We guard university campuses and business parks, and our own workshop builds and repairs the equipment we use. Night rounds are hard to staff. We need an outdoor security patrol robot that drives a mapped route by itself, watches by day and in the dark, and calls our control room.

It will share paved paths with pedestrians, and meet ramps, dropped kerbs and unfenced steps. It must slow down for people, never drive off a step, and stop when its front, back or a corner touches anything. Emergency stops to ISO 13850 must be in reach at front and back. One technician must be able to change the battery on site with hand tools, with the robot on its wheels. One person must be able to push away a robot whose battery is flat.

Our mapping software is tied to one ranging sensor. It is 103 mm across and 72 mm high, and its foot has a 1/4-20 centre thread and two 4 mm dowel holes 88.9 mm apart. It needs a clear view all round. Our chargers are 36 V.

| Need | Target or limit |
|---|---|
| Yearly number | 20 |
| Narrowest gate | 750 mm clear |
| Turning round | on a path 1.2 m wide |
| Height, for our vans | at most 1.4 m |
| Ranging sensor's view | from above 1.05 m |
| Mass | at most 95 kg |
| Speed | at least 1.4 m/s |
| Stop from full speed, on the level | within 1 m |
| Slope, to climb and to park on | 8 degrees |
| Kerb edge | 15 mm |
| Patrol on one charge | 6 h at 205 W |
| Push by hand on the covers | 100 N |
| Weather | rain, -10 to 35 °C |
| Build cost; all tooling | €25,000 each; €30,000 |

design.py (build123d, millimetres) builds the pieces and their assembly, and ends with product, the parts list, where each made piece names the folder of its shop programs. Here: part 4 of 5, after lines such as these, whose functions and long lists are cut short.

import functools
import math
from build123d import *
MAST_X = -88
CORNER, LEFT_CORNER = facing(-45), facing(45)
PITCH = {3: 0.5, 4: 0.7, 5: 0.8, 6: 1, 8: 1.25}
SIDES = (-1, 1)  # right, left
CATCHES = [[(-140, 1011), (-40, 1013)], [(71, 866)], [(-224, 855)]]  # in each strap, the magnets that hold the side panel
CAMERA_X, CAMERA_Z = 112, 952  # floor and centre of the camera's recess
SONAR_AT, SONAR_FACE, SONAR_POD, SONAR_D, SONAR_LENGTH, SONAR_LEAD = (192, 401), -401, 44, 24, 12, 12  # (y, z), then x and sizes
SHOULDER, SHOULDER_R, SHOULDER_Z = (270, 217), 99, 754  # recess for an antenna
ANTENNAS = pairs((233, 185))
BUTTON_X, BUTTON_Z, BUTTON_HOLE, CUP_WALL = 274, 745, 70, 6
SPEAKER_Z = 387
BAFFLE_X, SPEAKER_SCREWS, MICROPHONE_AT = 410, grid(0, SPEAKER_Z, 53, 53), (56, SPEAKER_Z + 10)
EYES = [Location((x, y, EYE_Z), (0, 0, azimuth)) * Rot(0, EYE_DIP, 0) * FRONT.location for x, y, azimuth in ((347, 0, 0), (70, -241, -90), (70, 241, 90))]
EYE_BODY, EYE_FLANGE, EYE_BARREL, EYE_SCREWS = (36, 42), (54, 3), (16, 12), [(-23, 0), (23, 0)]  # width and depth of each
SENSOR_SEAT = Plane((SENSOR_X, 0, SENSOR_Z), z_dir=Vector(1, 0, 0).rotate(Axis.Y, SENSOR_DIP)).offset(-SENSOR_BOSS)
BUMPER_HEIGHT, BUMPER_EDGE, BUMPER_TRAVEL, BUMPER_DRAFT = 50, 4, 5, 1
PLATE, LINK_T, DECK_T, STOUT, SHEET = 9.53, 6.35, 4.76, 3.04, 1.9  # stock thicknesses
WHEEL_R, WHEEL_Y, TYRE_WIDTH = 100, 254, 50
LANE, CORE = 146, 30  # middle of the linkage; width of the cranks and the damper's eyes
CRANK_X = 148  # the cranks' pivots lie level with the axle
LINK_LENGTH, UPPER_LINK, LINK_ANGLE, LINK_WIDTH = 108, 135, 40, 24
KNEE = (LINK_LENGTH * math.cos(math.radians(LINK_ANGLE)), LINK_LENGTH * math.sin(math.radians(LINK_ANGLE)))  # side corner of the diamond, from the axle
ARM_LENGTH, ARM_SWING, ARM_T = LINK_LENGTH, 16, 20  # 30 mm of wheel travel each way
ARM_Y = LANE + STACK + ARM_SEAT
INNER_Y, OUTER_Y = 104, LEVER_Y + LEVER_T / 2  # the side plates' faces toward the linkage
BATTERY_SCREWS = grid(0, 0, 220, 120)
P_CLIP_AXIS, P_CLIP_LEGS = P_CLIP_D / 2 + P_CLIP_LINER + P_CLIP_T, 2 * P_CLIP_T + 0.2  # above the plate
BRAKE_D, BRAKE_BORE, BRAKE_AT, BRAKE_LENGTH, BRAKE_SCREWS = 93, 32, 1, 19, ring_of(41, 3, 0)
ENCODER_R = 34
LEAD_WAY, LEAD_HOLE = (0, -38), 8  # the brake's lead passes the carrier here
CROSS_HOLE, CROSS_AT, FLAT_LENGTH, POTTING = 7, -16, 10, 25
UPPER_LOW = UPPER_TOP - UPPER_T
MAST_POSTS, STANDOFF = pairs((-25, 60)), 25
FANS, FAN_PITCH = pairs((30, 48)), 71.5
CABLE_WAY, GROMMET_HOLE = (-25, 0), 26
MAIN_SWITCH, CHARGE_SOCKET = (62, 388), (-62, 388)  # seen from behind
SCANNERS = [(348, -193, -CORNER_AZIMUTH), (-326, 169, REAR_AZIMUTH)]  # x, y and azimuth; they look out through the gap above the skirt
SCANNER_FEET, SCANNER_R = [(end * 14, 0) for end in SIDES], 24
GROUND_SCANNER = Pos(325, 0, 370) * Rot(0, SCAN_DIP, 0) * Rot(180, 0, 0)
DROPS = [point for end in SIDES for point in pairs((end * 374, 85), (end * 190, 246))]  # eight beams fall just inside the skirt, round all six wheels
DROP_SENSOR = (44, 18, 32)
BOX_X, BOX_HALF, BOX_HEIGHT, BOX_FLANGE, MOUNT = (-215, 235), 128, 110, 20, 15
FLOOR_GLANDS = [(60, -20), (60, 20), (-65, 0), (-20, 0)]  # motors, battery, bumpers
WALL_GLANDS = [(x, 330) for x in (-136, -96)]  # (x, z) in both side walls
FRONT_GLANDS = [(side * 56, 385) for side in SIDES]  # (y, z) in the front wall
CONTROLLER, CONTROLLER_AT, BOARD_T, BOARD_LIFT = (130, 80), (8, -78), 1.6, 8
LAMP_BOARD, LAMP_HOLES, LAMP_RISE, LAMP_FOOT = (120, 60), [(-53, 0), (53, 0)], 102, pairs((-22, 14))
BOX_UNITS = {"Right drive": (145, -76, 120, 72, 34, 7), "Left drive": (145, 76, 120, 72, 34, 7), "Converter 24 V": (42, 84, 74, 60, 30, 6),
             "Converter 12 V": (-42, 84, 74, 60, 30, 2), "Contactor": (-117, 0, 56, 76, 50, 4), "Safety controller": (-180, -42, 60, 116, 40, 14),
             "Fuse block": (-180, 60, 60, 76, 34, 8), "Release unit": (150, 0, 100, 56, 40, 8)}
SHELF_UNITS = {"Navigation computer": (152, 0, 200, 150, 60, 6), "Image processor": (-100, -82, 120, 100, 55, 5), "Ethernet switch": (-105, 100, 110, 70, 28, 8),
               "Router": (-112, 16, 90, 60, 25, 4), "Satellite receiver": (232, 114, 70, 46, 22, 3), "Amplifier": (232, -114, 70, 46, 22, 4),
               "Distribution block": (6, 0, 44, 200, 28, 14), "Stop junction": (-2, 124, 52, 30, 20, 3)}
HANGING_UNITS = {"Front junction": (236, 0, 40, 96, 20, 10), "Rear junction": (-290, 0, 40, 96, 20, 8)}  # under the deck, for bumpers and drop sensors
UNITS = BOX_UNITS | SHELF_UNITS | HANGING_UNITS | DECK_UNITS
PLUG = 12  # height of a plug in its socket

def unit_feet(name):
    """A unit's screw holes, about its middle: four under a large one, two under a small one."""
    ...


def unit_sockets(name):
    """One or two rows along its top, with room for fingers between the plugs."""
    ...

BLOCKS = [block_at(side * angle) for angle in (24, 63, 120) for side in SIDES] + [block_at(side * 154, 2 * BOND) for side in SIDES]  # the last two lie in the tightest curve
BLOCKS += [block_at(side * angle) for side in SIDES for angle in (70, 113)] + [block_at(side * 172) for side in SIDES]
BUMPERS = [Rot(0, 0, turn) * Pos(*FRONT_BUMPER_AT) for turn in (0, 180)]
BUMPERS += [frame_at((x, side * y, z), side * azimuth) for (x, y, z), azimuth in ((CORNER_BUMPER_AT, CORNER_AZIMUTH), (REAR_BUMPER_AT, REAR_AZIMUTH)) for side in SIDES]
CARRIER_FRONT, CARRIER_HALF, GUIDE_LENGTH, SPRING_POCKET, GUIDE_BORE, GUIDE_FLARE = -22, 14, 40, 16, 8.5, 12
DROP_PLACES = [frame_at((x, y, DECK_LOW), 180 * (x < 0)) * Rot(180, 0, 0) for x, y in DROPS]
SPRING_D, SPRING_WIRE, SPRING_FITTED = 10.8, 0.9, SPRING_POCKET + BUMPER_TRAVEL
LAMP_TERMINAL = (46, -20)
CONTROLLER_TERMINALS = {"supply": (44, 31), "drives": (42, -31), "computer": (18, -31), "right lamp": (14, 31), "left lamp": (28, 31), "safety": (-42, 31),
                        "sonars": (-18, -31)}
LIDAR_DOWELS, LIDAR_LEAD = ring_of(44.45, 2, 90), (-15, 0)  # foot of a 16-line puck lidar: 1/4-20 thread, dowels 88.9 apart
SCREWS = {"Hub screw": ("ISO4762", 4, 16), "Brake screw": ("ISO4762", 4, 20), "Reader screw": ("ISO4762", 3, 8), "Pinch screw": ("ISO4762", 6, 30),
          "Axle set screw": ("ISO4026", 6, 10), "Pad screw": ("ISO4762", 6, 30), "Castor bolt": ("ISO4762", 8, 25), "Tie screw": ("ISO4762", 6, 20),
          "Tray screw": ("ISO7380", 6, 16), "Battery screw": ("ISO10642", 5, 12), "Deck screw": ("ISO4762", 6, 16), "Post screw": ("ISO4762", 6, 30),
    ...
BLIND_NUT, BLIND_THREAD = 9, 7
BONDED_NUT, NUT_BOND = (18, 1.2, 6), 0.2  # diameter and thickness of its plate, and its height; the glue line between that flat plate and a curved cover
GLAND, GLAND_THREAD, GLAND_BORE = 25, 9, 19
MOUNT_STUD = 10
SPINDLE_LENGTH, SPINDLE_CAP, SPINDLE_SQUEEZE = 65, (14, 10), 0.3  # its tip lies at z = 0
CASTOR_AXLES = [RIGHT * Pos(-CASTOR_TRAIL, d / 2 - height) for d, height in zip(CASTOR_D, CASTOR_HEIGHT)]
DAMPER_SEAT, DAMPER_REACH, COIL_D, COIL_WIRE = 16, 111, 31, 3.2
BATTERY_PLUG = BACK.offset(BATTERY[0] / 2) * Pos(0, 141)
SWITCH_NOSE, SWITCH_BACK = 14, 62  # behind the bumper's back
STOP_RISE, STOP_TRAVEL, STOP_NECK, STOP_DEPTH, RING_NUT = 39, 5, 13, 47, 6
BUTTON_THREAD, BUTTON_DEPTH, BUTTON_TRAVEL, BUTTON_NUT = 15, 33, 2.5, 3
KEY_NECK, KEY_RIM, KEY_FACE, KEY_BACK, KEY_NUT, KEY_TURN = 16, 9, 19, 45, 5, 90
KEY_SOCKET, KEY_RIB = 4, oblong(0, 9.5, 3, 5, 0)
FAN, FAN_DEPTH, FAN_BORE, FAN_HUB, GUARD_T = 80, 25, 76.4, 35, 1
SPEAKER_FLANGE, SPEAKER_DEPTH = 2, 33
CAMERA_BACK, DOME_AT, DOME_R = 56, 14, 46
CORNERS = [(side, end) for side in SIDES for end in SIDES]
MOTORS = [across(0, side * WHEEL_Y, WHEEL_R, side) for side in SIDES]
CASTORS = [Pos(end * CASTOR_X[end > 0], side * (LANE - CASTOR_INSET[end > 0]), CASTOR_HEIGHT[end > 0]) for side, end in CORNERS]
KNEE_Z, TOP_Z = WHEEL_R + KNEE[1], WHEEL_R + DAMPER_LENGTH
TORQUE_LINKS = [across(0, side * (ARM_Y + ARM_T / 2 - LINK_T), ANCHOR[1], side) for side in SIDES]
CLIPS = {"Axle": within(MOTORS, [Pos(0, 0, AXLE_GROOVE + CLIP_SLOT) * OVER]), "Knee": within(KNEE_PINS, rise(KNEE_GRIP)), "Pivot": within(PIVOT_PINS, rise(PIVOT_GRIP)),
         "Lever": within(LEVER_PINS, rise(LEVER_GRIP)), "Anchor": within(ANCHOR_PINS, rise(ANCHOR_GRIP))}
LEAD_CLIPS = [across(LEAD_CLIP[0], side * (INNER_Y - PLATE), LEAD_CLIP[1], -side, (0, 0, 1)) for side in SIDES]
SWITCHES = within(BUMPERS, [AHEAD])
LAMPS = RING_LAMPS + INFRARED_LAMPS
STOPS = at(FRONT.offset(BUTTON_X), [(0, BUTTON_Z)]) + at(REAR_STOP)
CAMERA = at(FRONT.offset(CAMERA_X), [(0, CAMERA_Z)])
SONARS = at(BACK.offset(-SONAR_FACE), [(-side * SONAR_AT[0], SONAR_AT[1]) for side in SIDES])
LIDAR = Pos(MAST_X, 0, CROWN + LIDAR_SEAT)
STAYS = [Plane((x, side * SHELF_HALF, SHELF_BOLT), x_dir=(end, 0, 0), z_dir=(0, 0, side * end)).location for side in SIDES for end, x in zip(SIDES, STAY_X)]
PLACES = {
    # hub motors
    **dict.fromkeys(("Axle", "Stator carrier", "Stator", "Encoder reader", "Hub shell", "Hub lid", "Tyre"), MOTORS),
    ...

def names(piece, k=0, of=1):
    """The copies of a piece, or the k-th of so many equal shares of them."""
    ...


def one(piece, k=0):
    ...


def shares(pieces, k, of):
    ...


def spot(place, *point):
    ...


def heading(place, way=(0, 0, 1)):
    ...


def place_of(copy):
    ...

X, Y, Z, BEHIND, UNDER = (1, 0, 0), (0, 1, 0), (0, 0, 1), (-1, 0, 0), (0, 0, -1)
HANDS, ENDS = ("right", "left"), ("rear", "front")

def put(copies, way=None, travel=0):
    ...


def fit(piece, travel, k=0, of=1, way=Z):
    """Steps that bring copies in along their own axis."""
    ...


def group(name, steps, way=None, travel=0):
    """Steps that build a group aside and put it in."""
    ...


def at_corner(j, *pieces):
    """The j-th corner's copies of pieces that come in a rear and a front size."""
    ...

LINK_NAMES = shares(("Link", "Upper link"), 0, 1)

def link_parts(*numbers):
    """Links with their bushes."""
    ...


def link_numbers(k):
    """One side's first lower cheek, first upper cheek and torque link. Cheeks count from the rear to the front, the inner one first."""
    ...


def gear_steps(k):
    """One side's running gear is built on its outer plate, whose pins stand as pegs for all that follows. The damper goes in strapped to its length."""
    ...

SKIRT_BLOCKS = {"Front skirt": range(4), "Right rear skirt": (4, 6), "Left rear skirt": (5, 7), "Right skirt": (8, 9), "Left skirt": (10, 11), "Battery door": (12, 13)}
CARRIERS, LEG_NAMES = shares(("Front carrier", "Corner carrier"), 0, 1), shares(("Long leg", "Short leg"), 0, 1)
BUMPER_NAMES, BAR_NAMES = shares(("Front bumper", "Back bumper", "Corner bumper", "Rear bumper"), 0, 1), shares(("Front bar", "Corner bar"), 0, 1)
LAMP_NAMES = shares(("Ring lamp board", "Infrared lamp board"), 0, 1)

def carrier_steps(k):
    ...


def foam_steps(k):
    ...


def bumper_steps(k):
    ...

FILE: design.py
def block_steps(n, way):
    return group(f"block {n + 1}", [put(one("Skirt block", n)), fit("Block insert", 12, n, len(BLOCKS))], way, 20)


def port_steps(k, tier):
    return [*fit("Door nut", 10, k, 2), *put(f"{tier} door seal-1", BEHIND, 20)], [*put(f"{tier} door-1", BEHIND, 40), *fit("Door washer", 10, k, 2), *fit("Door screw", 25, k, 2)]


def eye_steps(k, way):
    eye = [put(one(f"{PANES[k]} shade")), fit("Window camera", 20, k, 3, UNDER), fit("Window camera screw", 40, k, 3)]
    return group(f"{PANES[k].lower()} eye", eye, way, 60)


def door_steps(k):
    hand = HANDS[k].title()
    door = [put(one(f"{hand} panel")), put(one(f"{hand} trim"), (0, SIDES[k], 0), 60), fit("Keeper", 10, k, 2, UNDER)]
    return group(f"{HANDS[k]} door", door, (0, SIDES[k], 0), 120)


def strap_magnets(k, n):
    """The magnets in one side's n-th strap."""
    first = sum(map(len, CATCHES[:n]))
    return names("Panel magnet", k, 2)[first:first + len(CATCHES[n])]

def strap_steps(k, n):
    magnets = [put(magnet, heading(place_of(magnet), UNDER), 15) for magnet in strap_magnets(k, n)]
    return group(f"{HANDS[k]} {STRAPS[n]}", [put(one(f"{HANDS[k].title()} {STRAPS[n]}")), *magnets], (0, -SIDES[k], 0), 40)


def lamp_steps(k):
    lamp = [put(one("Lamp bracket", k)), fit("Lamp standoff", 12, k, 5, UNDER), put(LAMP_NAMES[k], heading(LAMPS[k], X), 15), fit("Lamp board screw", 12, k, 5)]
    return [*group(f"lamp {k + 1}", lamp, Z, 150), *fit("Lamp screw", 20, k, 5)]


def stop_steps(k):
    return [*put(shares(("Stop button", "Stop head"), k, 2), heading(STOPS[k]), 80), *fit("Stop nut", 20, k, 2, UNDER), *fit("Stop contacts", 15, k, 2, UNDER)]


def cover_steps(*covers, travel=60):
    """Covers that are drawn for both sides, each from its own side."""
    return [step for cover in covers for side, hand in zip(SIDES, ("Right", "Left")) for step in put(one(f"{hand} {cover}"), (0, side, 0), travel)]


DIAGONALS = [heading(plane.location) for plane in (CORNER, LEFT_CORNER)]
STRAPS = ("top strap", "front strap", "rear strap")
PANES, DOOR_BLOCKS = ("Front", "Right", "Left"), SKIRT_BLOCKS["Battery door"]
(HOOD_PORT, HOOD_DOOR), (SHELL_PORT, SHELL_DOOR) = port_steps(0, "Hood"), port_steps(1, "Shell")
DECK_STEPS = [
    put("Deck-1"), fit("Sill", 20), fit("Sill screw", 30), fit("Rubber mount", 15), fit("Mount nut", 15),
    group("neck", [put("Neck-1"), fit("Ground scanner", 60, way=X), fit("Ground scanner screw", 15)], Z, 50), fit("Neck screw", 50),
    fit("Scanner", 20), fit("Scanner screw", 20), put([one(unit) for unit in HANGING_UNITS], UNDER, 20), put("Sonar junction-1", Z, 20), fit("Junction screw", 20),
    fit("Drop sensor", 40), fit("Drop sensor screw", 15), *[block_steps(n, UNDER) for n in range(DOOR_BLOCKS[0])],
    put(names("Skirt screw")[:DOOR_BLOCKS[0]], Z, 20),  # the blocks are screwed on first, and so locate the skirts that are bonded to them
    group("front skirt", [put("Front skirt-1"), put("Sensor boss-1", BEHIND, 40), fit("Ground sensor", 65, way=UNDER)], X, 280),
    put(["Right rear skirt-1", "Left rear skirt-1"], BEHIND, 250), *map(bumper_steps, (0, 2, 3, 4, 5)), lamp_steps(0), lamp_steps(1)]
BATTERY_STEPS = [
    *group("battery", [put("Battery sled-1"), fit("Battery", 140), fit("Battery screw", 20)], BEHIND, 620), *fit("Sled screw", 25),
    *group("battery door", [put("Battery door-1"), *[block_steps(n, X) for n in DOOR_BLOCKS], group("back carrier", carrier_steps(1), X, 60), foam_steps(1),
                            fit("Guide screw", 60, 1, len(BUMPERS))], BEHIND, 120),
    *put([one("Skirt screw", n) for n in DOOR_BLOCKS] + names("Carrier screw", 1, len(BUMPERS)), Z, 20)]
PANEL_STEPS = [
    group("service panel", [put("Service panel-1"), fit("Panel clinch nut", 10)], Z, 30), fit("Panel screw", 20),
    put("Main switch-1", X, 40), put("Charge socket-1", BEHIND, 45), fit("Ring nut", 35), put(["Button body-1", "Button cap-1"], BEHIND, 45), fit("Button nut", 35, way=UNDER),
    put(["Key switch-1", "Key lock-1"], BEHIND, 30), fit("Key switch nut", 20, way=UNDER), fit("Key contacts", 15, way=UNDER)]
BOX_STEPS = [put("Electronics box-1"), fit("Box clinch nut", 10), fit("Floor nut", 10), fit("Board standoff", 12, way=UNDER), fit("Box corner", 50, way=DIAGONALS[1]),
             fit("Gland", 20), fit("Gland nut", 15)]
SHELF_STEPS = [put("Shelf-1"), fit("Shelf clinch nut", 10), put([one(unit) for unit in SHELF_UNITS], Z, 30), fit("Shelf unit screw", 15), *map(lamp_steps, (2, 3, 4)),
               *[group(f"stay {k + 1}", [put(one("Shell stay", k)), fit("Stay pad", 10, k, 4)], heading(place, Y), 20) for k, place in enumerate(STAYS)], fit("Stay screw", 15)]
UPPER_STEPS = [put("Upper deck-1"), fit("Grommet", 15), fit("Mast post", 20), fit("Mast screw", 30), put(shares(("Fan frame", "Fan rotor"), 0, 2), UNDER, 20),
               put(shares(("Fan frame", "Fan rotor"), 1, 2), UNDER, 20), fit("Fan guard", 10), fit("Filter frame", 10), fit("Fan screw", 20), fit("Guard screw", 20),
               fit("Filter mat", 15), group("camera bracket", [put("Camera bracket-1"), fit("Camera clinch nut", 10)], X, 30), fit("Bracket screw", 20)]
SHELL_STEPS = [
    put("Middle shell-1"), put("Front window-1", BEHIND, 80), put("Right window-1", Y, 80), put("Left window-1", (0, -1, 0), 80), put("Belt-1", Z, 480),
    *[put([one(f"{hand} ring"), one(f"{hand} ring centre")], way, 40) for hand, way in zip(("Right", "Left"), DIAGONALS)], put("Flap-1", DIAGONALS[1], 40),
    put("Button cup-1", BEHIND, 70), put("Hatch collar-1", Z, 20), stop_steps(0), fit("Antenna", 50), fit("Antenna screw", 15),
    group("speaker", [put("Speaker baffle-1"), put("Speaker-1", BEHIND, 15), fit("Speaker screw", 15), put("Microphone-1", BEHIND, 15)], BEHIND, 40),
    eye_steps(0, BEHIND), eye_steps(1, Y), eye_steps(2, (0, -1, 0)), SHELL_PORT, SHELL_DOOR]
HOOD_STEPS = [
    put("Hood rear-1"), put("Hood front-1", X, 40), *[strap_steps(k, n) for k in (0, 1) for n in range(len(STRAPS))], fit("Crown washer", 10), fit("Crown sleeve", 10),
    cover_steps("rear trim"), put("Front trim-1", X, 120), put("Hood cleat-1", X, 30), put(["Right sonar pod-1", "Left sonar pod-1"], BEHIND, 60), fit("Sonar", 20),
    stop_steps(1), HOOD_PORT]
BODY_STEPS = [
    *SHELF_STEPS, *[put(names("Post")[k::2], (0, side, 0), 30) for k, side in enumerate(SIDES)], fit("Shelf screw", 40),
    group("upper deck", UPPER_STEPS, Z, 50), fit("Upper deck screw", 30),
    put("Shell gasket-1", Z, 320), fit("Shell spacer", 10), group("shell", SHELL_STEPS, Z, 780), fit("Shell seal", 10), fit("Shell screw", 20),
    put("Mast plate-1", Z, 20), fit("Mast plate screw", 35), fit("Mast standoff", 15), group("hood", HOOD_STEPS, Z, 800),
    put(["Camera-1", "Camera dome-1"], X, 130), fit("Bezel", 70), fit("Camera screw", 70), fit("Pedestal", 20), fit("Pedestal screw", 90), fit("Lidar seal", 15),
    group("lidar", [put("Lidar plate-1"), fit("Lidar dowel", 15), fit("Diamond pin", 15), fit("Lidar", 15), fit("Lidar screw", 25)], Z, 50), fit("Lock screw", 20),
    door_steps(0), door_steps(1)]
ORDER = [step for part in [
    put("Battery tray-1"), *[group(f"{hand} gear", gear_steps(k), Z, 60) for k, hand in enumerate(HANDS)], fit("Tray screw", 25),
    group("deck", DECK_STEPS, Z, 260), fit("Deck screw", 25), BATTERY_STEPS, *PANEL_STEPS,
    *[group(f"{hand} skirt", [put(one(f"{hand.title()} skirt")), put(one(f"{hand.title()} wheel cover"), (0, -side, 0), 90)], (0, side, 0), 90) for side, hand in zip(SIDES, HANDS)],
    group("box", BOX_STEPS, Z, 200), fit("Mount seal", 120), fit("Box nut", 120), put([one(unit) for unit in BOX_UNITS], Z, 120), fit("Box unit screw", 120),
    put("Controller board-1", Z, 115), fit("Board screw", 15), put("Box gasket-1", Z, 50), fit("Lid spacer", 10), put("Box lid-1", Z, 50), fit("Lid screw", 20),
    group("body", BODY_STEPS, Z, 200), fit("Post screw", 140), fit("Cleat screw", 25), HOOD_DOOR] for step in part]
# Service, with the robot on its wheels:
#   Battery: the battery door draws out, and after its plug and two screws the sled follows.
#   Plugs on the shelf: through the doors in the backs of hood and shell. Filter mats: behind the side panels, which pull off.
#   Electronics box: with five plugs pulled on the shelf and the sonars' two on the deck, and the post and cleat screws out, the body lifts off whole by the shell's
#   lower edge, with its sensors still aligned. Under the lid each unit unscrews from above.


# ---------------------------------------------------------------- cable ways
BEND, MOTOR_LEAD, MAIN_LEAD = 3.5, 7.5, 6  # bend radius, in diameters; diameters of a motor's cable and of a single core of 6 mm2
BELLY_LANE, DECK_LANE, WALL_Z = 238, 307, WALL_GLANDS[0][1]
BOARD, SAFETY, FUSES, COMPUTER, DISTRIBUTOR, NETWORK = "Controller board", "Safety controller", "Fuse block", "Navigation computer", "Distribution block", "Ethernet switch"
GREY, BLUE, ORANGE = "grey rubber", "blue rubber", "orange rubber"
PAIR, TRIO, FOURTH = ((-4.5, 0), (4.5, 0)), ((0, 4), (-5.5, -3), (5.5, -3)), (0, -6)  # where leads lie in a gland's seal


def cable(d, *corners, finish="black rubber", start="frame", end="frame"):
    """A lead along corners; its last straight belongs to the body named by end."""
    points = [Vector(corner) for corner in corners]
    ways = [(b - a).normalized() for a, b in zip(points, points[1:])]
    through = [(points[0], ways[0])]
    for point, a, b in zip(points[1:], ways, ways[1:]):
        reach = BEND * d * math.tan(math.radians(a.get_angle(b)) / 2)
        through += [(point - a * reach, a), (point + b * reach, b)]
    through.append((points[-1], ways[-1]))
    return {"d": d, "finish": finish, "through": [[end if k >= len(through) - 3 else start, [round(v, 2) for v in point], [round(v, 4) for v in way]]
                                                  for k, (point, way) in enumerate(through)]}


def plug(unit, socket, lane, beside=0):
    """The top of a plug, and the point at the height of a lane where its lead turns."""
    u, v, w = (*CONTROLLER_TERMINALS[socket], BOARD_T) if unit == BOARD else (*unit_sockets(unit)[socket], UNITS[unit][4] + PLUG)
    x, y, z = spot(PLACES[unit][0], u + beside, v, w)
    return [(x, y, z), (x, y, lane)]


def link(d, lane, unit, socket, other, other_socket):
    return cable(d, *plug(unit, socket, lane), *plug(other, other_socket, lane)[::-1])


def riser(x, y, low, high):
    return [(x, y, low), (x, y, high)]


def floor_gland(k, unit, socket, lane, low, beside=(0, 0)):
    """From a plug in the box down through a gland."""
    return [*plug(unit, socket, lane), *riser(FLOOR_GLANDS[k][0] + beside[1], FLOOR_GLANDS[k][1] + beside[0], lane, low)]


def wall_gland(side, k, start, beside, outside, inside=96):
    """From a plug in the box down to a gland in a side wall, and out."""
    x, z = WALL_GLANDS[k][0] + beside[0], WALL_Z + beside[1]
    return [*start, *riser(x, side * inside, start[-1][2], z), (x, side * outside, z)]


def front_gland(k, start, beside, outside):
    y, z = FRONT_GLANDS[k][0] + beside[0], FRONT_GLANDS[k][1] + beside[1]
    return [*start, (170, y, start[-1][2]), (BOX_X[1] - 20, y, z), (outside, y, z)]


def motor_cable(k, socket, lane):
    (_, held, z), x, y = spot(LEAD_CLIPS[k], 0, 0, P_CLIP_AXIS), -105, SIDES[k] * 88  # behind the clip, a loop beside the battery takes the wheel's travel
    way = [(FLOOR_GLANDS[k][0], held, z), (x, held, z), (x, y, WHEEL_R), (0, y, WHEEL_R), spot(MOTORS[k], 0, 0, CROSS_AT - 9)]
    return cable(MOTOR_LEAD, *floor_gland(k, f"{HANDS[k].title()} drive", socket, lane, z), *way, end=f"{HANDS[k]} axle")


def motor_cores(k):
    """Inside the hub: three phases to the windings, and the leads of encoder and brake. Each keeps its place in the bundle through the sleeve."""
    ends = [(2, (1.2, 0), [(52, 12, CROSS_AT + 2)]), (2, (-0.6, 1), [(52.5, -10, CROSS_AT + 2)]), (2, (-0.6, -1), [(50.5, -18, CROSS_AT + 2)]),
            (1.5, (1, -1.7), [(18, 22, CROSS_AT), (14 - ENCODER_R, 22, CROSS_AT), (14 - ENCODER_R, 0, CROSS_AT), (7 - ENCODER_R, 0, CROSS_AT)]),
            (1.5, (-2.1, 0), [(18, LEAD_WAY[1], CROSS_AT), (*LEAD_WAY, CROSS_AT), (*LEAD_WAY, BRAKE_AT)])]
    cores = [(d, [(-w, v, CROSS_AT - 9), (-w, v, CROSS_AT + w), (18, v, CROSS_AT + w), *points]) for d, (v, w), points in ends]
    return [cable(d, *[spot(MOTORS[k], *point) for point in points], start=f"{HANDS[k]} axle", end=f"{HANDS[k]} axle") for d, points in cores]


def battery_lead(k, socket, lane):
    way, (x, _, z) = floor_gland(2, FUSES, socket, lane, BELLY_LANE + 14, PAIR[k]), spot(PLACES["Battery"][0] * BATTERY_PLUG, 0, 0, PLUG)
    return cable(MAIN_LEAD, *way, *riser(-245, way[-1][1], way[-1][2], z), (x, way[-1][1], z), finish=ORANGE)  # the loop lets the plug be pulled


def switch_lead(k, socket, lane):
    step, (x, y, z) = PAIR[k][0], spot(PLACES["Main switch"][0], 0, 0, -36)
    way = wall_gland(-1, 0, plug(FUSES, socket, lane), PAIR[k], 186 + step)
    return cable(MAIN_LEAD, *way, (-255 - step / 2, way[-1][1], 312), *riser(-308 - step, y - 2 * step, 312, z), (x, y - 2 * step, z), finish=ORANGE)


def junction_lead(socket, lane, *way):
    """From a plug under the deck, level as far as the first point of a way."""
    return cable(3, *plug("Front junction" if way[0][0] > 0 else "Rear junction", socket, lane), (*way[0][:2], lane), *way)


def bumper_lead(k, socket, lane):
    return junction_lead(socket, lane, spot(SWITCHES[k], 0, 0, -SWITCH_BACK - 16), spot(SWITCHES[k], 0, 0, -SWITCH_BACK))


def drop_lead(k, socket, lane):
    end = -1 if abs(DROPS[k][1]) < INNER_Y else 1  # beside the outer plates it leaves by the sensor's far end
    return junction_lead(socket, lane, *[spot(DROP_PLACES[k], end * (DROP_SENSOR[0] / 2 + x), 0, 10) for x in (14, 0)])


def lamp_tail(k, low):
    """From behind a lamp's bracket, round its board's lower edge and into the sealed socket."""
    face, (u, v) = BOARD_LIFT - SHEET + BOARD_T, LAMP_TERMINAL
    return [spot(LAMPS[k], *point) for point in ((-45, u, low), (face + 30, u, low), (face + 30, u, LAMP_RISE + v), (face, u, LAMP_RISE + v))]


def ring_lamp_lead(k, lane):
    return cable(3, *front_gland(k, plug(BOARD, f"{HANDS[k]} lamp", lane), TRIO[1 + k], 276), *lamp_tail(k, 48))


def sonar_lead(k, socket, lane):
    x, y, z = spot(SONARS[k], 0, 0, -SONAR_LENGTH)
    return cable(3, *plug("Sonar junction", socket, lane), *riser(-325, y, lane, z), (x, y, z))


def infrared_lead(k, socket, lane):
    way = lamp_tail(k, 45)
    return cable(3, *plug(DISTRIBUTOR, socket, lane), (*way[0][:2], lane), *way)


def panel_lead(k, piece, depth, unit, socket, lane):
    way, (x, y, z) = wall_gland(1, 1, plug(unit, socket, lane), TRIO[1 + k], 212 + 6 * k), spot(PLACES[piece][0], 0, 0, -depth)
    return cable(2.5, *way, (-240 - 6 * k, way[-1][1], 301), *riser(-290 - 18 * k, y, 301, z), (x, y, z))


def to_shelf(d, way, unit, socket, lane, **words):
    return cable(d, *way, (*way[-1][:2], lane), *plug(unit, socket, lane)[::-1], **words)


def window_camera_lead(k, socket, lane):
    back, behind = (spot(EYES[k], 0, 0, -EYE_BODY[1] - z) for z in (0, 20))
    return cable(3, *plug("Image processor", socket, lane), (*behind[:2], lane), behind, back)


def aerial_lead(k, unit, socket, lane, beside, *via):
    """Its loop lets the shell be lifted far enough to unplug it."""
    x, y = ANTENNAS[k][0], ANTENNAS[k][1] + beside
    return cable(3, *plug(unit, socket, lane), *[(*point, lane) for point in via], *riser(x - 50, y + 2 * beside, lane, 560), *riser(x, y, 560, SHOULDER_Z))


def fan_lead(k, socket, lane):
    (x, y), side = FANS[k], SIDES[k]
    return cable(3, *plug(DISTRIBUTOR, socket, lane), *riser(x, y + side * 56, lane, UPPER_LOW - 2), (x, y + side * FAN / 2, UPPER_LOW - 2))


CABLES = [
    # 36 V
    battery_lead(0, 5, 378), battery_lead(1, 4, 392), switch_lead(0, 3, 386), switch_lead(1, 1, 380),
    cable(7, *wall_gland(1, 0, plug(FUSES, 2, 402), TRIO[0], 186), (-255, 170, 314), *riser(-320, -CHARGE_SOCKET[0], 314, CHARGE_SOCKET[1]),
          spot(PLACES["Charge socket"][0], 0, 0, -30), finish=ORANGE),
    link(7, 399, FUSES, 0, "Contactor", 1), link(7, 402, "Contactor", 0, "Right drive", 5), link(7, 397, "Contactor", 2, "Left drive", 1),
    link(7, 378, FUSES, 7, "Converter 12 V", 0), link(7, 392, FUSES, 6, "Converter 24 V", 0),
    motor_cable(0, 1, 380), motor_cable(1, 3, 397), *motor_cores(0), *motor_cores(1),
    # 24 V and CAN
    link(4, 373, "Release unit", 4, "Right drive", 3), link(4, 375, "Release unit", 3, "Left drive", 0), link(4, 368, "Converter 24 V", 2, BOARD, "supply"),
    link(4, 377, "Converter 24 V", 4, "Release unit", 2), link(4, 399, "Release unit", 7, SAFETY, 11),
    link(4, 392, BOARD, "drives", "Right drive", 0), link(4, 376, "Right drive", 4, "Left drive", 4), link(4, 581, COMPUTER, 3, DISTRIBUTOR, 5),
    to_shelf(4, wall_gland(-1, 1, plug(BOARD, "computer", 370), PAIR[1], 182), COMPUTER, 0, 623, finish=GREY), ring_lamp_lead(0, 395), ring_lamp_lead(1, 387),
    cable(4, *wall_gland(-1, 1, plug(BOARD, "sonars", 404), PAIR[0], 208), (-260, -208, DECK_LANE), *riser(-305, -195, DECK_LANE, 345), *plug("Sonar junction", 0, 345)[::-1]),
    sonar_lead(0, 1, 365), sonar_lead(1, 2, 440),
    # the stop circuit
    link(4, 392, SAFETY, 6, "Contactor", 3), link(4, 401, SAFETY, 7, "Right drive", 2), link(4, 412, SAFETY, 0, "Left drive", 2), link(4, 390, SAFETY, 1, BOARD, "safety"),
    link(4, 375, SAFETY, 4, "Release unit", 1), link(4, 374, "Release unit", 6, "Right drive", 6), link(4, 373, "Release unit", 5, "Left drive", 6),
    cable(5, *floor_gland(3, SAFETY, 3, 396, BELLY_LANE - 4, TRIO[1]), *plug("Front junction", 4, BELLY_LANE - 4)[::-1]),
    bumper_lead(0, 5, 240), bumper_lead(2, 9, 235), bumper_lead(3, 1, 235), drop_lead(4, 7, 241), drop_lead(5, 3, 241), drop_lead(6, 8, 241), drop_lead(7, 0, 241),
    junction_lead(2, 228, spot(SENSOR_SEAT.location, 0, 0, -56), spot(SENSOR_SEAT.location, 0, 0, -10)),
    cable(5, *floor_gland(3, SAFETY, 5, 405, BELLY_LANE - 4, TRIO[2]), (-200, 30, BELLY_LANE - 4), *plug("Rear junction", 3, BELLY_LANE - 4)[::-1]),
    bumper_lead(1, 4, 240), bumper_lead(4, 6, 235), bumper_lead(5, 0, 235), drop_lead(0, 5, 230), drop_lead(1, 2, 241), drop_lead(2, 7, 241), drop_lead(3, 1, 241),
    cable(3, *plug("Stop junction", 1, 690), *riser(CABLE_WAY[0] - 6, 0, 690, 840), *[spot(STOPS[1], 0, 0, -STOP_DEPTH - z) for z in (30, 0)]),
    to_shelf(3, [*front_gland(1, plug(SAFETY, 10, 406, 2), TRIO[0], 276), (276, 184, 430), (-14, 184, 430)], "Stop junction", 0, 545),
    cable(3, *plug("Stop junction", 2, 620), *riser(205, 5, 620, BUTTON_Z), spot(STOPS[0], 5, 0, -STOP_DEPTH)),
    cable(3, *front_gland(0, plug(SAFETY, 2, 397), TRIO[2], 300), (SCANNERS[0][0], -80, 299), (SCANNERS[0][0], SCANNERS[0][1] + SCANNER_R, 299)),
    cable(3, *wall_gland(1, 0, plug(SAFETY, 8, 371), TRIO[2], 200), (-215, 200, 295), (-265, 200, 295), (SCANNERS[1][0] + 22, SCANNERS[1][1] + 10, 295)),
    cable(3, *front_gland(1, plug(SAFETY, 13, 403), TRIO[1], 290), spot(GROUND_SCANNER, 0, -50, 8), spot(GROUND_SCANNER, 0, -SCANNER_R, 8)),
    cable(2.5, *wall_gland(1, 0, plug(SAFETY, 12, 381), FOURTH, 162, 76), (-250, 140, 298), *riser(-344, 6 - CHARGE_SOCKET[0], 298, CHARGE_SOCKET[1]),
          spot(PLACES["Charge socket"][0], -6, 0, -30)),  # the charge socket's pilot contact
    panel_lead(0, "Button body", BUTTON_DEPTH, SAFETY, 9, 368), panel_lead(1, "Key contacts", KEY_BACK, "Release unit", 0, 384),
    # 12 V
    to_shelf(7, wall_gland(1, 1, plug("Converter 12 V", 1, 401), TRIO[0], 186), DISTRIBUTOR, 10, 563),
    link(4, 577, DISTRIBUTOR, 11, COMPUTER, 1), link(4, 580, DISTRIBUTOR, 7, "Image processor", 1), link(4, 571, DISTRIBUTOR, 8, NETWORK, 4),
    link(4, 587, DISTRIBUTOR, 2, "Router", 3), link(4, 570, DISTRIBUTOR, 1, "Amplifier", 0), fan_lead(0, 3, 665), fan_lead(1, 12, 661),
    infrared_lead(2, 9, 560), infrared_lead(3, 0, 563), infrared_lead(4, 13, 560),
    cable(3, *plug(DISTRIBUTOR, 4, 668), *riser(CABLE_WAY[0] + 6, 0, 668, 1040), (MAST_X + LIDAR_LEAD[0], 5, 1040), spot(LIDAR, LIDAR_LEAD[0], 5)),
    # Ethernet, USB, aerials and sound
    link(5, 580, NETWORK, 6, COMPUTER, 2), link(5, 581, NETWORK, 3, "Image processor", 0), link(5, 562, NETWORK, 0, "Router", 0),
    cable(6, *plug(NETWORK, 1, 641), *riser(CABLE_WAY[0], -3.5, 641, 1020), (MAST_X + LIDAR_LEAD[0], -3.5, 1020), spot(LIDAR, LIDAR_LEAD[0], -3.5), finish=BLUE),
    cable(6, *plug(NETWORK, 7, 643), *riser(CABLE_WAY[0], 3.5, 643, CAMERA_Z), (CABLE_WAY[0] + 30, 8, CAMERA_Z), spot(CAMERA[0], 8, 0, -CAMERA_BACK), finish=BLUE),
    cable(4, *plug(NETWORK, 5, 563), *riser(-122, 200, 563, 295), (SCANNERS[1][0] + 60, SCANNERS[1][1], 295), (SCANNERS[1][0] + 24, SCANNERS[1][1], 295), finish=BLUE),
    cable(4, *plug(NETWORK, 2, 568), *riser(-70, -200, 568, 299), (SCANNERS[0][0] - 23, -200, 299), finish=BLUE),
    window_camera_lead(0, 3, 644), window_camera_lead(1, 4, 635), window_camera_lead(2, 2, 657),
    link(4, 590, "Satellite receiver", 0, COMPUTER, 4), link(3, 588, "Amplifier", 1, COMPUTER, 5),
    aerial_lead(0, "Satellite receiver", 2, 630, 2), aerial_lead(1, "Satellite receiver", 1, 631, -2), aerial_lead(0, "Router", 1, 631, -2, (180, -110)),
    aerial_lead(1, "Router", 2, 636, 2, (180, 110)),
    # these two hang down from the shell, and are plugged in before it is lowered the last 250 mm
    cable(3, *plug("Amplifier", 2, 545), (345, -135, 545), (355, -100, 470), *riser(355, 0, 470, SPEAKER_Z), (BAFFLE_X - SPEAKER_DEPTH, 0, SPEAKER_Z)),
    cable(3, *plug("Amplifier", 3, 538), (335, -128, 538), (345, -100, 455), *riser(370, MICROPHONE_AT[0], 455, MICROPHONE_AT[1]), (BAFFLE_X, *MICROPHONE_AT))]


# ---------------------------------------------------------------- what moves
ARM_PARTS = ("Trailing arm", "Arm bush", "Axle bush")
AXLE_PARTS = ("Axle", "Axle shim", "Axle circlip", "Torque lever", "Pinch screw", "Axle set screw", "Lever pin", "Lever shim", "Lever circlip", "Key", "Lead sleeve", "Potting",
              "Stator carrier", "Carrier circlip", "Stator", "Brake", "Brake screw", "Encoder reader", "Reader screw", "Bearing inner ring")
KNEE_PARTS = ("Knee pin", "Knee shim", "Knee circlip")
WHEEL_PARTS = ("Hub shell", "Hub lid", "Hub screw", "O-ring", "Shaft seal", "Magnet ring", "Drive pin", "Brake disc", "Encoder ring", "Tyre", "Bearing outer ring")
CRANK_PARTS = ("Crank bush", "Pad screw", "Castor bolt", "Castor nut")
BUMPER_BODIES = ["front bumper", "back bumper", *[f"{hand} {end} bumper" for end in ("corner", "rear") for hand in HANDS]]
BODIES, JOINTS, LOOPS, STOPS_MET, SPRINGS, FOLLOWERS, DRIVES, ROLLING = {"frame": []}, [], [], [], [], [], [], []


def joint(name, on, copies, point, axis, kind="hinge", **words):
    """A body and its joint share a name."""
    BODIES[name] = copies
    JOINTS.append({"name": name, "type": kind, "on": on, "moves": name, "at": point, "axis": axis, **words})


for k, (side, hand) in enumerate(zip(SIDES, HANDS)):
    arm, stator, lane, (lower, upper, torque) = f"{hand} arm", f"{hand} axle", side * LANE, link_numbers(k)
    axle, top = (0, lane, WHEEL_R), (0, lane, TOP_Z)
    joint(arm, "frame", shares(ARM_PARTS, k, 2), (ARM_LENGTH, side * ARM_Y, WHEEL_R), Y, range=[-ARM_SWING, ARM_SWING])
    joint(stator, arm, shares(AXLE_PARTS, k, 2), (0, side * ARM_Y, WHEEL_R), Y)
    joint(f"{hand} torque link", "frame", link_parts(torque), spot(TORQUE_LINKS[k], LINK_LENGTH, 0, LINK_T / 2), Y)
    LOOPS.append({"between": [f"{hand} torque link", stator], "at": spot(TORQUE_LINKS[k], 0, 0, LINK_T / 2), "axis": Y})
    joint(f"{hand} wheel", stator, shares(WHEEL_PARTS, k, 2), spot(MOTORS[k]), Y)
    joint(f"{hand} damper", stator, names("Damper tube", k, 2), axle, Y)
    joint(f"{hand} damper rod", f"{hand} damper", shares(KNEE_PARTS, 3 * k + 2, 6) + names("Damper rod", k, 2), top, Z, "slide")
    SPRINGS.append({"copy": one("Damper spring", k), "from": [f"{hand} damper", (0, lane, WHEEL_R + DAMPER_SEAT)], "to": [f"{hand} damper rod", (0, lane, TOP_Z - DAMPER_SEAT)]})
    BODIES[f"{hand} damper"].append(one("Damper spring", k))
    DRIVES.append({"joint": f"{hand} wheel", "by": [one("Stator", k), one("Magnet ring", k)], "rated": 10, "peak": 24, "speed": 918, "brake": True})
    ROLLING.append([f"{hand} wheel", one("Tyre", k)])
    for e, (end, where) in enumerate(zip(SIDES, ENDS)):
        j, name, knee = 2 * k + e, f"{hand} {where}", (end * KNEE[0], lane, KNEE_Z)
        crank, pad, plate, fork, wheel = at_corner(j, "Crank", "Castor pad", "Castor plate", "Castor fork", "Castor wheel")
        joint(f"{name} crank", "frame", [crank, pad, plate] + shares(CRANK_PARTS, j, 4) + shares(KNEE_PARTS, 3 * k + e, 6), (end * CRANK_X, lane, WHEEL_R), (0, -end, 0))
        joint(f"{name} lower link", stator, link_parts(lower + 2 * e, lower + 2 * e + 1), axle, Y)
        joint(f"{name} upper link", f"{name} crank", link_parts(upper + 2 * e, upper + 2 * e + 1), knee, Y)
        joint(f"{name} swivel", f"{name} crank", [fork], spot(CASTORS[j]), Z)
        joint(f"{name} castor", f"{name} swivel", [wheel], spot(CASTORS[j] * CASTOR_AXLES[e]), Y)
        LOOPS += [{"between": [f"{name} lower link", f"{name} crank"], "at": knee, "axis": Y}, {"between": [f"{name} upper link", f"{hand} damper rod"], "at": top, "axis": Y}]
        STOPS_MET.append({"joint": arm, "at": end * ARM_SWING, "between": [crank, one("Buffer", j)]})
        ROLLING.append([f"{name} castor", wheel])
for k, (name, place) in enumerate(zip(BUMPER_BODIES, BUMPERS)):
    inward, count = heading(place, BEHIND), len(BUMPERS)
    joint(name, "frame", [BUMPER_NAMES[k], BAR_NAMES[k], *names("Guide screw", k, count)], spot(place), inward, "slide",
          range=[0, BUMPER_TRAVEL])  # it also rocks a little in its guides
    joint(f"{name} switch", "frame", names("Bumper plunger", k, count), spot(place), inward, "slide", range=[0, BUMPER_TRAVEL + 1])
    FOLLOWERS.append({"joint": f"{name} switch", "between": [one("Bumper plunger", k), BAR_NAMES[k]], "toward": -1})
    STOPS_MET += [{"joint": name, "at": 0, "between": [one("Guide screw", 2 * k), CARRIERS[k]]}, {"joint": name, "at": BUMPER_TRAVEL, "between": [BAR_NAMES[k], CARRIERS[k]]}]
    SPRINGS += [{"copy": copy, "from": ["frame", spot(place_of(copy))], "to": [name, spot(place_of(copy), 0, 0, SPRING_FITTED)]} for copy in names("Bumper spring", k, count)]
for k, (where, hand) in enumerate(zip(ENDS[::-1], HANDS)):
    joint(f"{where} stop", "frame", names("Stop head", k, 2), spot(STOPS[k], 0, 0, STOP_RISE), heading(STOPS[k], UNDER), "slide", range=[0, STOP_TRAVEL])
    joint(f"{hand} fan", "frame", names("Fan rotor", k, 2), spot(PLACES["Fan rotor"][k]), Z)
joint("reset", "frame", names("Button cap"), spot(PLACES["Button cap"][0]), X, "slide", range=[0, BUTTON_TRAVEL])
joint("brake release", "frame", names("Key lock"), spot(PLACES["Key lock"][0]), X, range=[0, KEY_TURN])


SWIVELS = [f"{hand} {end} swivel" for hand in HANDS for end in ENDS]
SHOW = [{"light": True, "seconds": 0.3}, {"move": {"roll": 620}, "seconds": 1.8}, {"move": {"roll": 700}, "seconds": 0.9},
        {"move": {"roll": 620, **dict.fromkeys(SWIVELS, 180)}, "seconds": 0.8}, {"move": {"roll": 300}, "seconds": 2.2}]


def joined(kind, piece, other):
    """Each copy of a piece with its copy of another."""
    holders = other if isinstance(other, list) else names(other)
    return [[copy, holder, kind] for k, holder in enumerate(holders) for copy in names(piece, k, len(holders))]


BONDS = {"Hood front": ["Front trim"], "Hood rear": ["Hood cleat", "Hood door seal"], "Front skirt": ["Sensor boss"], "Sensor boss": ["Ground sensor"],
         "Speaker baffle": ["Microphone"], "Middle shell": ["Front window", "Belt", "Flap", "Button cup", "Speaker baffle", "Hatch collar", "Shell door seal"]}
for hand in ("Right", "Left"):
    BONDS["Hood front"] += [f"{hand} {piece}" for piece in STRAPS[:2]]
    BONDS["Hood rear"] += [f"{hand} {piece}" for piece in (*STRAPS[::2], "rear trim", "sonar pod")]
    BONDS["Middle shell"] += [f"{hand} {piece}" for piece in ("window", "ring", "ring centre")]
    BONDS |= {f"{hand} panel": [f"{hand} trim"], f"{hand} skirt": [f"{hand} wheel cover"]}
BONDS |= {f"{pane} window": [f"{pane} shade"] for pane in PANES}
# Each screw goes in with medium thread-locker, and the hood's seams and the seats of camera, pedestal and antennas are bedded in sealant
JOINS = [[one(piece), one(base), "glue"] for base, pieces in BONDS.items() for piece in pieces]
JOINS += [[one("Skirt block", n), one(skirt), "glue"] for skirt, blocks in SKIRT_BLOCKS.items() for n in blocks]
JOINS += [[magnet, one(f"{hand.title()} {strap}"), "glue"] for k, hand in enumerate(HANDS) for n, strap in enumerate(STRAPS) for magnet in strap_magnets(k, n)]
JOINS += [[bumper, bar, "overmould"] for bumper, bar in zip(BUMPER_NAMES, BAR_NAMES)]
for words in (("glue", "Sonar", ["Right sonar pod-1", "Left sonar pod-1"]), ("glue", "Stator", "Stator carrier"), ("glue", "Magnet ring", "Hub shell"),
              ("glue", "Encoder ring", "Hub lid"), ("press", "Tyre", "Hub shell"), ("press", "Drive pin", "Hub shell"), ("press", "Shaft seal", "Hub lid"),
              ("press", "Bearing outer ring", [one(hub, k) for k in (0, 1) for hub in ("Hub lid", "Hub shell")]), ("press", "Lead sleeve", "Axle"),
              ("glue", "Potting", "Axle"), ("glue", "Box corner", "Electronics box"), ("glue", "Stay pad", "Shell stay"),
              ("glue", "Stator carrier", "Axle"),  # retaining compound takes the torque, and the key clocks the carrier
              ("press", "Arm bush", "Trailing arm"), ("press", "Link bush", LINK_NAMES), ("press", "Axle bush", "Trailing arm"),
              ("press", "Crank bush", [crank for j in range(len(CORNERS)) for crank in at_corner(j, "Crank")]),
              ("glue", "Keeper", ["Right panel-1", "Left panel-1"]), ("magnet", "Keeper", "Panel magnet"),
              *[("glue", piece, ["Hood rear-1", "Hood front-1"]) for piece in ("Crown sleeve", "Crown washer")],
              ("press", "Buffer", "Tie rod"), ("press", "Lidar dowel", "Lidar plate"), ("press", "Diamond pin", "Lidar plate"), ("press", "Filter mat", "Filter frame"),
              ("glue", "Door nut", ["Hood rear-1", "Middle shell-1"]),
              # knurled inserts, melted in with a hot tip
              ("press", "Block insert", "Skirt block"),
              # self-clinching: the sheet flows into their undercut
              ("press", "Box clinch nut", "Electronics box"), ("press", "Board standoff", "Electronics box"), ("press", "Lamp standoff", "Lamp bracket"),
              ("press", "Panel clinch nut", "Service panel"), ("press", "Shelf clinch nut", "Shelf"), ("press", "Camera clinch nut", "Camera bracket"),
              ("press", "Floor nut", "Electronics box"),
              ("clamp", "Torque lever", "Axle")):
    JOINS += joined(*words)


# ---------------------------------------------------------------- pieces
def thread(d, start, end, male=False, pitch=None):
    return {"male": male, "d": d, "pitch": pitch or PITCH[d], "from": start, "to": end}


def feet(points, d, depth):
    return [thread(d, (*point, 0), (*point, depth)) for point in points]


def neck(d, start, end, male=True, pitch=1.5):
    return [thread(d, (0, 0, start), (0, 0, end), male, pitch)]


def made(material, finish, *pieces):
    return {piece: {"folder": piece.lower().replace(" ", "_"), "material": material, "finish": finish} for piece in pieces}


def bought(name, material, finish, grams, **words):
    return {"bought": name, "material": material, "finish": finish, "grams": grams, **words}


def handed(*pieces):
    return [f"{hand} {piece}" for piece in pieces for hand in ("Right", "Left")]


WHITE, BLACK, RED = "#eef0f1 plastic", "#17181a plastic", "#dc2018 plastic"
ALLOY, SHEET_ALLOY, STAINLESS, PIN_STEEL = "aluminium 6061-T6", "aluminium 5052-H32", "stainless steel 303", "stainless steel 420"
CASTOR, STOP = "swivel castor, top plate 100 x 85, 100 x 32 polyurethane, 150 kg", "emergency stop button 22 mm, 30 mm head, twist release, 2 NC"
FRONT_CASTOR, KEY_NAME = "swivel castor, top plate 100 x 85, 125 x 37 polyurethane, 200 kg", "key switch 22 mm, spring return, 1 NO, IP65, with its key drawn out"
FILTER = "filter guard for an 80 mm fan, with a washable mat 77 x 8"
DAMPER = "coil-over damper 200 between 12 mm eyes, 57 stroke, spring 3.5 N/mm, free 175"  # it presses its wheel down with 98 N at rest
SPINDLE = "clamp spindle M8 x 65 with a rubber tip"
P_CLIP = "P-clip 7 mm, band 12 wide, rubber-lined steel, M5"
BUTTON = "panel push button 16 mm, momentary, flush, 3 A"
MOTOR, BRAKE = "frameless outer-rotor motor 146 x 20, 36 V 250 W, 10 N m, 24 peak", "thin spring-applied brake 9 N m, 24 V 11 W, 93 x 19, bore 32"
ENCODER, SWITCH = "magnetic ring encoder 76 x 60, 4096 counts, 5 V", "plunger limit switch M12 x 1, 1 NC, opens at 1 mm, 6 mm travel, IP67"
CAMERA_NAME, FAN_NAME = "dome camera, day and night, PoE 6 W, IP66", "axial fan 80 x 80 x 25, 12 V, 64 m3/h"
CLIP = bought("shaft circlip DIN 471 12 x 1, groove 11.5 x 1.1, stainless 1.4122", "stainless spring steel", "stainless steel", 0.5, flexible=True)

UNIT_DATA = {"Right drive": ("servo drive 36 V 15 A, 40 A peak, CAN, safe torque off, 24 V logic supply and brake output", 380),
             "Converter 24 V": ("DC converter 36 V to 24 V, 100 W", 270), "Converter 12 V": ("DC converter 36 V to 12 V, 200 W", 300),
             "Contactor": ("DC contactor 48 V 80 A with precharge and a mirror contact, coil 24 V", 420),
             "Safety controller": ("configurable safety controller 24 V 5 W, 32 inputs, with speed and direction monitoring", 420),
             "Fuse block": ("electronic fuse block 58 V, 40 A main, three switched branches and an unswitched one for the charger", 280),
             "Release unit": ("24 V backup supply with its own cells and charger, switched on by a contact, 60 W for 20 minutes", 340),
             "Navigation computer": ("fanless computer 12 V 45 W, CAN, with inertial sensor", 2000), "Image processor": ("image processor 12 V 25 W, three USB ports", 800),
             "Ethernet switch": ("Ethernet switch 12 V, seven ports, PoE 40 W", 320), "Router": ("cellular router 12 V 5 W, two aerial sockets", 190),
             "Satellite receiver": ("satellite receiver, two aerials, USB 5 V 2 W", 110), "Amplifier": ("audio amplifier 12 V 10 W with microphone input", 100),
             "Distribution block": ("switched and fused power distributor 12 V 20 A, CAN", 360),
             "Front junction": ("sensor junction box 24 V, nine ports, each on its own core of the trunk, IP67", 130),
             "Rear junction": ("sensor junction box 24 V, seven ports, each on its own core of the trunk, IP67", 120),
             "Sonar junction": ("sensor junction box 24 V, three ports and a trunk, IP67", 90), "Stop junction": ("junction box 24 V, two ports in series on a four-pole trunk, IP67", 45)}
UNIT_DATA["Left drive"] = UNIT_DATA["Right drive"]
PIECES = {
    **made("ASA", WHITE, "Hood front", "Hood rear", "Hood door", *handed("panel")),
    **made("ASA", BLACK, "Front trim", "Middle shell", "Shell door", "Front skirt", "Battery door", "Hatch collar",
           *handed("trim", "rear trim", "skirt", "rear skirt", "wheel cover")),
    **made("ASA", RED, "Belt"), **made("foam", BLACK, "Front bumper", "Corner bumper"),
    "Back bumper": made("foam", RED, "Front bumper")["Front bumper"], "Rear bumper": made("foam", RED, "Corner bumper")["Corner bumper"],
    **made("PC", "#050608 plastic", "Front window", *handed("window")), **made("PC", "#f4f4f0 plastic", *handed("ring")),
    **made("PA12", "#f4f4f0 plastic", "Hood cleat", "Box corner", "Skirt block", "Front carrier", "Corner carrier", *handed(*STRAPS)),
    **made("PA12", "#17181a paint", "Flap", "Button cup", "Speaker baffle", "Sensor boss", "Front shade", *handed("sonar pod", "shade")),
    **made("PA12", "#dc2018 paint", *handed("ring centre")),
    **made(ALLOY, "aluminium", "Crank", "Castor pad", "Link", "Trailing arm", "Inner plate", "Outer plate", "Inner spacer", "Outer spacer", "Arm spacer", "Hub shell",
           "Hub lid", "Stator carrier", "Post", "Mast post", "Upper deck", "Mast plate", "Lidar plate", "Upper link", "Torque lever", "Short spacer", "Long leg", "Short leg",
           "Front bar", "Corner bar", "Front crank", "Front castor pad"),
    **made(SHEET_ALLOY, "aluminium", "Battery tray", "Battery sled", "Shelf", "Shell stay", "Camera bracket", "Electronics box", "Box lid"),
    **made(SHEET_ALLOY, "#17181a paint", "Deck", "Service panel", "Neck", "Lamp bracket"), **made(ALLOY, "#17181a paint", "Sill"),
    **made(ALLOY, "#dc2018 paint", "Pedestal"), **made(ALLOY, "#eef0f1 paint", "Bezel"),
    **made(PIN_STEEL, "stainless steel", "Axle", "Knee pin", "Pivot pin", "Lever pin", "Anchor pin"), **made(STAINLESS, "stainless steel", "Tie rod"),
    **made("stainless steel 304", "stainless steel", "Bumper spring"),
    **made("foam", "black rubber", "Shell gasket", "Box gasket"),  # closed-cell EPDM sponge
    **made("FR4", "green", "Controller board"), **made("FR4", "white", "Ring lamp board"), **made("FR4", "black", "Infrared lamp board"),
    **{name: {"bought": f"{standard} {'' if standard == 'TAPPING' else 'M'}{d}x{length}", "finish": "stainless steel"} for name, (standard, d, length) in SCREWS.items()},
    "Lidar screw": bought("socket cap screw 1/4-20 x 5/8", "stainless steel", "stainless steel", 6, threads=neck(6.35, 0, -16, pitch=1.27)),
    "Guide screw": bought("shoulder screw 8 x 40, M6, ISO 7379, stainless A2", "stainless steel 304", "stainless steel", 23, threads=neck(6, -2.6, -11, pitch=1)),
    **{name: {"bought": standard} for standard, pieces in {
        "CLINCH M4": ("Box clinch nut", "Camera clinch nut"), "CLINCH M5": ("Panel clinch nut", "Shelf clinch nut"), "STANDOFF M3x8": ("Board standoff", "Lamp standoff"),
        "INSERT M5x8": ("Block insert",), "BEARING 6203": ("Bearing inner ring", "Bearing outer ring"), "ORING 142x2": ("O-ring",),
        "ISO2338 5x12": ("Drive pin",), "ISO2338 4x12": ("Lidar dowel",), "ISO7040 M8": ("Castor nut",), "ISO4035 M12x1": ("Switch nut",), "ISO7089 M5": ("Clip washer",),
        "MAGNET 12x5": ("Panel magnet",), "ISO4035 M8": ("Spindle nut",), "ISO10511 M4": ("Mount nut", "Box nut"), "ORING 102x3": ("Lidar seal",)}.items() for name in pieces},
    **{f"{pin} circlip": CLIP for pin in CLIPS},
    **{f"{pin} shim": bought("shim ring 12 x 18 x 1, stainless A2, DIN 988", "stainless steel 304", "stainless steel", 1.1) for pin in CLIPS},
    "Carrier circlip": bought("shaft circlip DIN 471 22 x 1.2, groove 21 x 1.3", "spring steel", "blackened spring steel", 1.5, flexible=True),
    **{name: bought(f"flanged plain bush {size}, plastic", "filled pa6 with solid lubricant", "dark grey plastic", grams) for name, size, grams in (
        ("Arm bush", "12 x 14 x 9, flange 20", 0.8), ("Crank bush", "12 x 14 x 12, flange 20", 0.9), ("Link bush", "12 x 14 x 7, flange 20", 0.7),
        ("Axle bush", "17 x 19 x 9, flange 25", 1))},
    "Spindle": bought(SPINDLE, "zinc steel", "zinc steel", 25, threads=neck(8, -SPINDLE_LENGTH, -SPINDLE_CAP[1] - 5, pitch=1.25)),
    "Spindle cap": bought(SPINDLE, "rubber", "black rubber", 1.5),
    "Keeper": bought("self-adhesive steel disc 13 x 1.5 for magnets", "zinc steel", "zinc steel", 1.6),
    "Crown sleeve": bought("round spacer M5 x 3, bore 5.3, outside 8, aluminium", "aluminium", "aluminium", 0.2),
    "Crown washer": bought("large washer ISO7093 M5, 15 x 1", "stainless steel", "stainless steel", 1.2),
    "Shell seal": bought("bonded seal M5, 5.7 x 9 x 1, nitrile", "zinc steel", "zinc steel", 0.3),
    "Key": bought("parallel key DIN 6885 A 6 x 6 x 10", "steel C45", "steel", 2.5),
    "Diamond pin": bought("diamond locating pin, head 4 x 5, shank 4 p6 x 7, hardened stainless", "stainless steel", "stainless steel", 1),
    "P-clip band": bought(P_CLIP, "zinc steel", "zinc steel", 4.7), "P-clip liner": bought(P_CLIP, "rubber", "black rubber", 0.8, flexible=True),
    "Lead sleeve": bought("silicone cable sleeve 7 x 6 x 8", "silicone", "black rubber", 0.2),
    "Potting": bought("polyurethane potting compound", "rubber", "black rubber", 0.3),
    "Mount seal": bought("bonded seal M4, 4.5 x 7 x 1, nitrile", "zinc steel", "zinc steel", 0.15),  # drawn without its lip
    "Floor nut": bought("self-clinching blind nut M4, closed end, stainless", "stainless steel", "stainless steel", 3, threads=neck(4, -0.9, BLIND_THREAD, False, 0.7)),
    "Door nut": bought("bonding nut M5 on an 18 mm plate, stainless", "stainless steel", "stainless steel", 4, threads=neck(5, 0, BONDED_NUT[2], False, 0.8)),
    **{f"{tier} door seal": bought("self-adhesive EPDM sealing tape 18 x 1.5", "rubber EPDM", "black rubber", grams) for tier, grams in (("Hood", 36), ("Shell", 27))},
    "Door washer": bought("EPDM sealing washer M5, 5.2 x 10 x 1.5", "rubber EPDM", "black rubber", 0.1),
    "Lid spacer": bought("round spacer M4 x 2, bore 4.3, outside 8, aluminium", "aluminium", "aluminium", 0.2),
    "Shell spacer": bought("round spacer M5 x 2, bore 5.3, outside 10, aluminium", "aluminium", "aluminium", 0.3),
    "Stay pad": bought("self-adhesive rubber bumper 16 x 8, domed", "rubber", "black rubber", 1.3),
    "Fan guard": bought("finger guard for an 80 mm fan", "zinc steel", "zinc steel", 22),
    "Filter frame": bought(FILTER, "pa6", "black plastic", 7), "Filter mat": bought(FILTER, "foam", "dark grey", 1),
    "Key switch": bought(KEY_NAME, "pa6", "black plastic", 12, threads=neck(22, KEY_SOCKET - KEY_NECK, -2)), "Key lock": bought(KEY_NAME, "zinc alloy", "chrome", 16),
    "Key switch nut": bought(KEY_NAME, "pa6", "grey plastic", 2.5, threads=neck(22, -2 - KEY_NUT, -2, False)), "Key contacts": bought(KEY_NAME, "pa6", "grey plastic", 20),
    "Button body": bought(BUTTON, "stainless steel 304", "stainless steel", 13.7, threads=neck(16, -BUTTON_THREAD, 0, pitch=1)),
    "Button cap": bought(BUTTON, "stainless steel 304", "stainless steel", 2.3),
    "Button nut": bought(BUTTON, "nickel brass", "nickel", 2.4, threads=neck(16, -2, -2 - BUTTON_NUT, False, 1)),
    "Shaft seal": bought("rotary shaft seal 17 x 30 x 7, type A, nbr", "rubber NBR", "black rubber", 5),
    "Buffer": bought("urethane buffer sleeve 24 x 12 x 36, 90 Shore A", "rubber", "black rubber", 15),
    "Tyre": bought("solid rubber tyre 200 x 50", "rubber", "black rubber", 580),
    "Stator": bought(MOTOR, "electrical steel and copper", "copper", 1150), "Magnet ring": bought(MOTOR, "steel and neodymium", "zinc steel", 550),
    "Brake": bought(BRAKE, "steel", "zinc steel", 620, threads=feet(BRAKE_SCREWS, 4, 10)), "Brake disc": bought(BRAKE, "steel", "steel", 140),
    "Encoder ring": bought(ENCODER, "bonded ferrite", "black ferrite", 14), "Encoder reader": bought(ENCODER, "pbt", "black plastic", 4),
    "Damper tube": bought(DAMPER, "steel", "blackened steel", 260), "Damper rod": bought(DAMPER, "steel", "chrome", 110),
    "Damper spring": bought(DAMPER, "spring steel", "red paint", 70),
    "Castor plate": bought(CASTOR, "zinc steel", "zinc steel", 295), "Castor fork": bought(CASTOR, "zinc steel", "zinc steel", 304), "Castor wheel": bought(CASTOR, "rubber", "grey", 198),
    "Front castor plate": bought(FRONT_CASTOR, "zinc steel", "zinc steel", 304), "Front castor fork": bought(FRONT_CASTOR, "zinc steel", "zinc steel", 430),
    "Front castor wheel": bought(FRONT_CASTOR, "rubber", "grey", 358),
    "Battery": bought("lithium-ion battery 36 V 60 Ah, 120 cells of 5 Ah, with protection circuit and thermistor", "aluminium", "dark grey paint", 12000, threads=feet(BATTERY_SCREWS, 5, 10)),
    "Bumper switch": bought(SWITCH, "brass", "nickel", 38, threads=neck(12, -GUIDE_LENGTH, -SWITCH_NOSE, pitch=1)), "Bumper plunger": bought(SWITCH, "stainless steel", "stainless steel", 4),
    "Stop button": bought(STOP, "pa6", "black plastic", 14, threads=neck(22, -STOP_NECK, -0.5)), "Stop head": bought(STOP, "pa6", RED, 9),
    "Stop nut": bought(STOP, "pa6", "grey plastic", 4, threads=neck(22, -2 - RING_NUT, -2, False)), "Stop contacts": bought(STOP, "pa6", "grey plastic", 28),
    "Main switch": bought("battery isolator switch 48 V 50 A with a removable key, M22 neck, IP65", "pa6", "black plastic", 110, threads=neck(22, 0, 12)),
    "Charge socket": bought("charge socket 48 V 15 A, M22, with a pilot contact that the plug opens, and a cap, IP67", "pa6", "black plastic", 30, threads=neck(22, -14, 0)),
    "Ring nut": bought("ring nut M22 x 1.5", "pa6", "black plastic", 4, threads=neck(22, 0, RING_NUT, False)),
    "Gland": bought("split cable gland M25 x 1.5 for plugged leads, with a slit seal that is sized to each of them, cable 2 to 8 mm, IP66", "pa6", "black plastic", 16, threads=neck(25, -GLAND_THREAD, 0)),
    "Gland nut": bought("gland locknut M25 x 1.5, nylon", "pa6", "black plastic", 3, threads=neck(25, 0, 5, False)),
    "Grommet": bought("rubber grommet for a 26 mm hole, 6 mm panel", "rubber", "black rubber", 4),
    "Rubber mount": bought("rubber buffer mount 15 x 15 M4, two studs 10 mm", "rubber", "black rubber", 8,
                           threads=neck(4, -MOUNT_STUD, 0, pitch=0.7) + neck(4, MOUNT, MOUNT + MOUNT_STUD, pitch=0.7)),
    "Mast standoff": bought("male-female hexagon standoff M5 x 25 + 8, 8 across flats, brass", "brass", "nickel", 11,
                            threads=neck(5, -8, 0, pitch=0.8) + neck(5, STANDOFF - 10, STANDOFF, False, 0.8)),
    **{name: bought(label, "aluminium", "dark grey paint", grams, threads=[] if name in BOX_UNITS else feet(unit_feet(name), 4, 8))
       for name, (label, grams) in UNIT_DATA.items()},
    "Fan frame": bought(FAN_NAME, "pbt, glass-filled", "black plastic", 43.5), "Fan rotor": bought(FAN_NAME, "pbt, glass-filled", "dark grey plastic", 30),
    "Speaker": bought("weatherproof loudspeaker, 66 square, 8 ohm 5 W", "zinc steel", "black paint", 138),
    "Microphone": bought("weatherproof electret microphone, 9.7 across, with lead", "aluminium", "aluminium", 1),
    "Scanner": bought("plane laser scanner, 10 m, with outputs for a slow, a stop and a turn field, PoE 3 W, IP65", "pc", "black plastic", 130, threads=feet(SCANNER_FEET, 4, 7)),
    "Ground scanner": bought("plane laser scanner, 10 m, with contour monitoring and two outputs, 24 V 3 W, IP65", "pc", "black plastic", 130, threads=feet(SCANNER_FEET, 4, 7)),
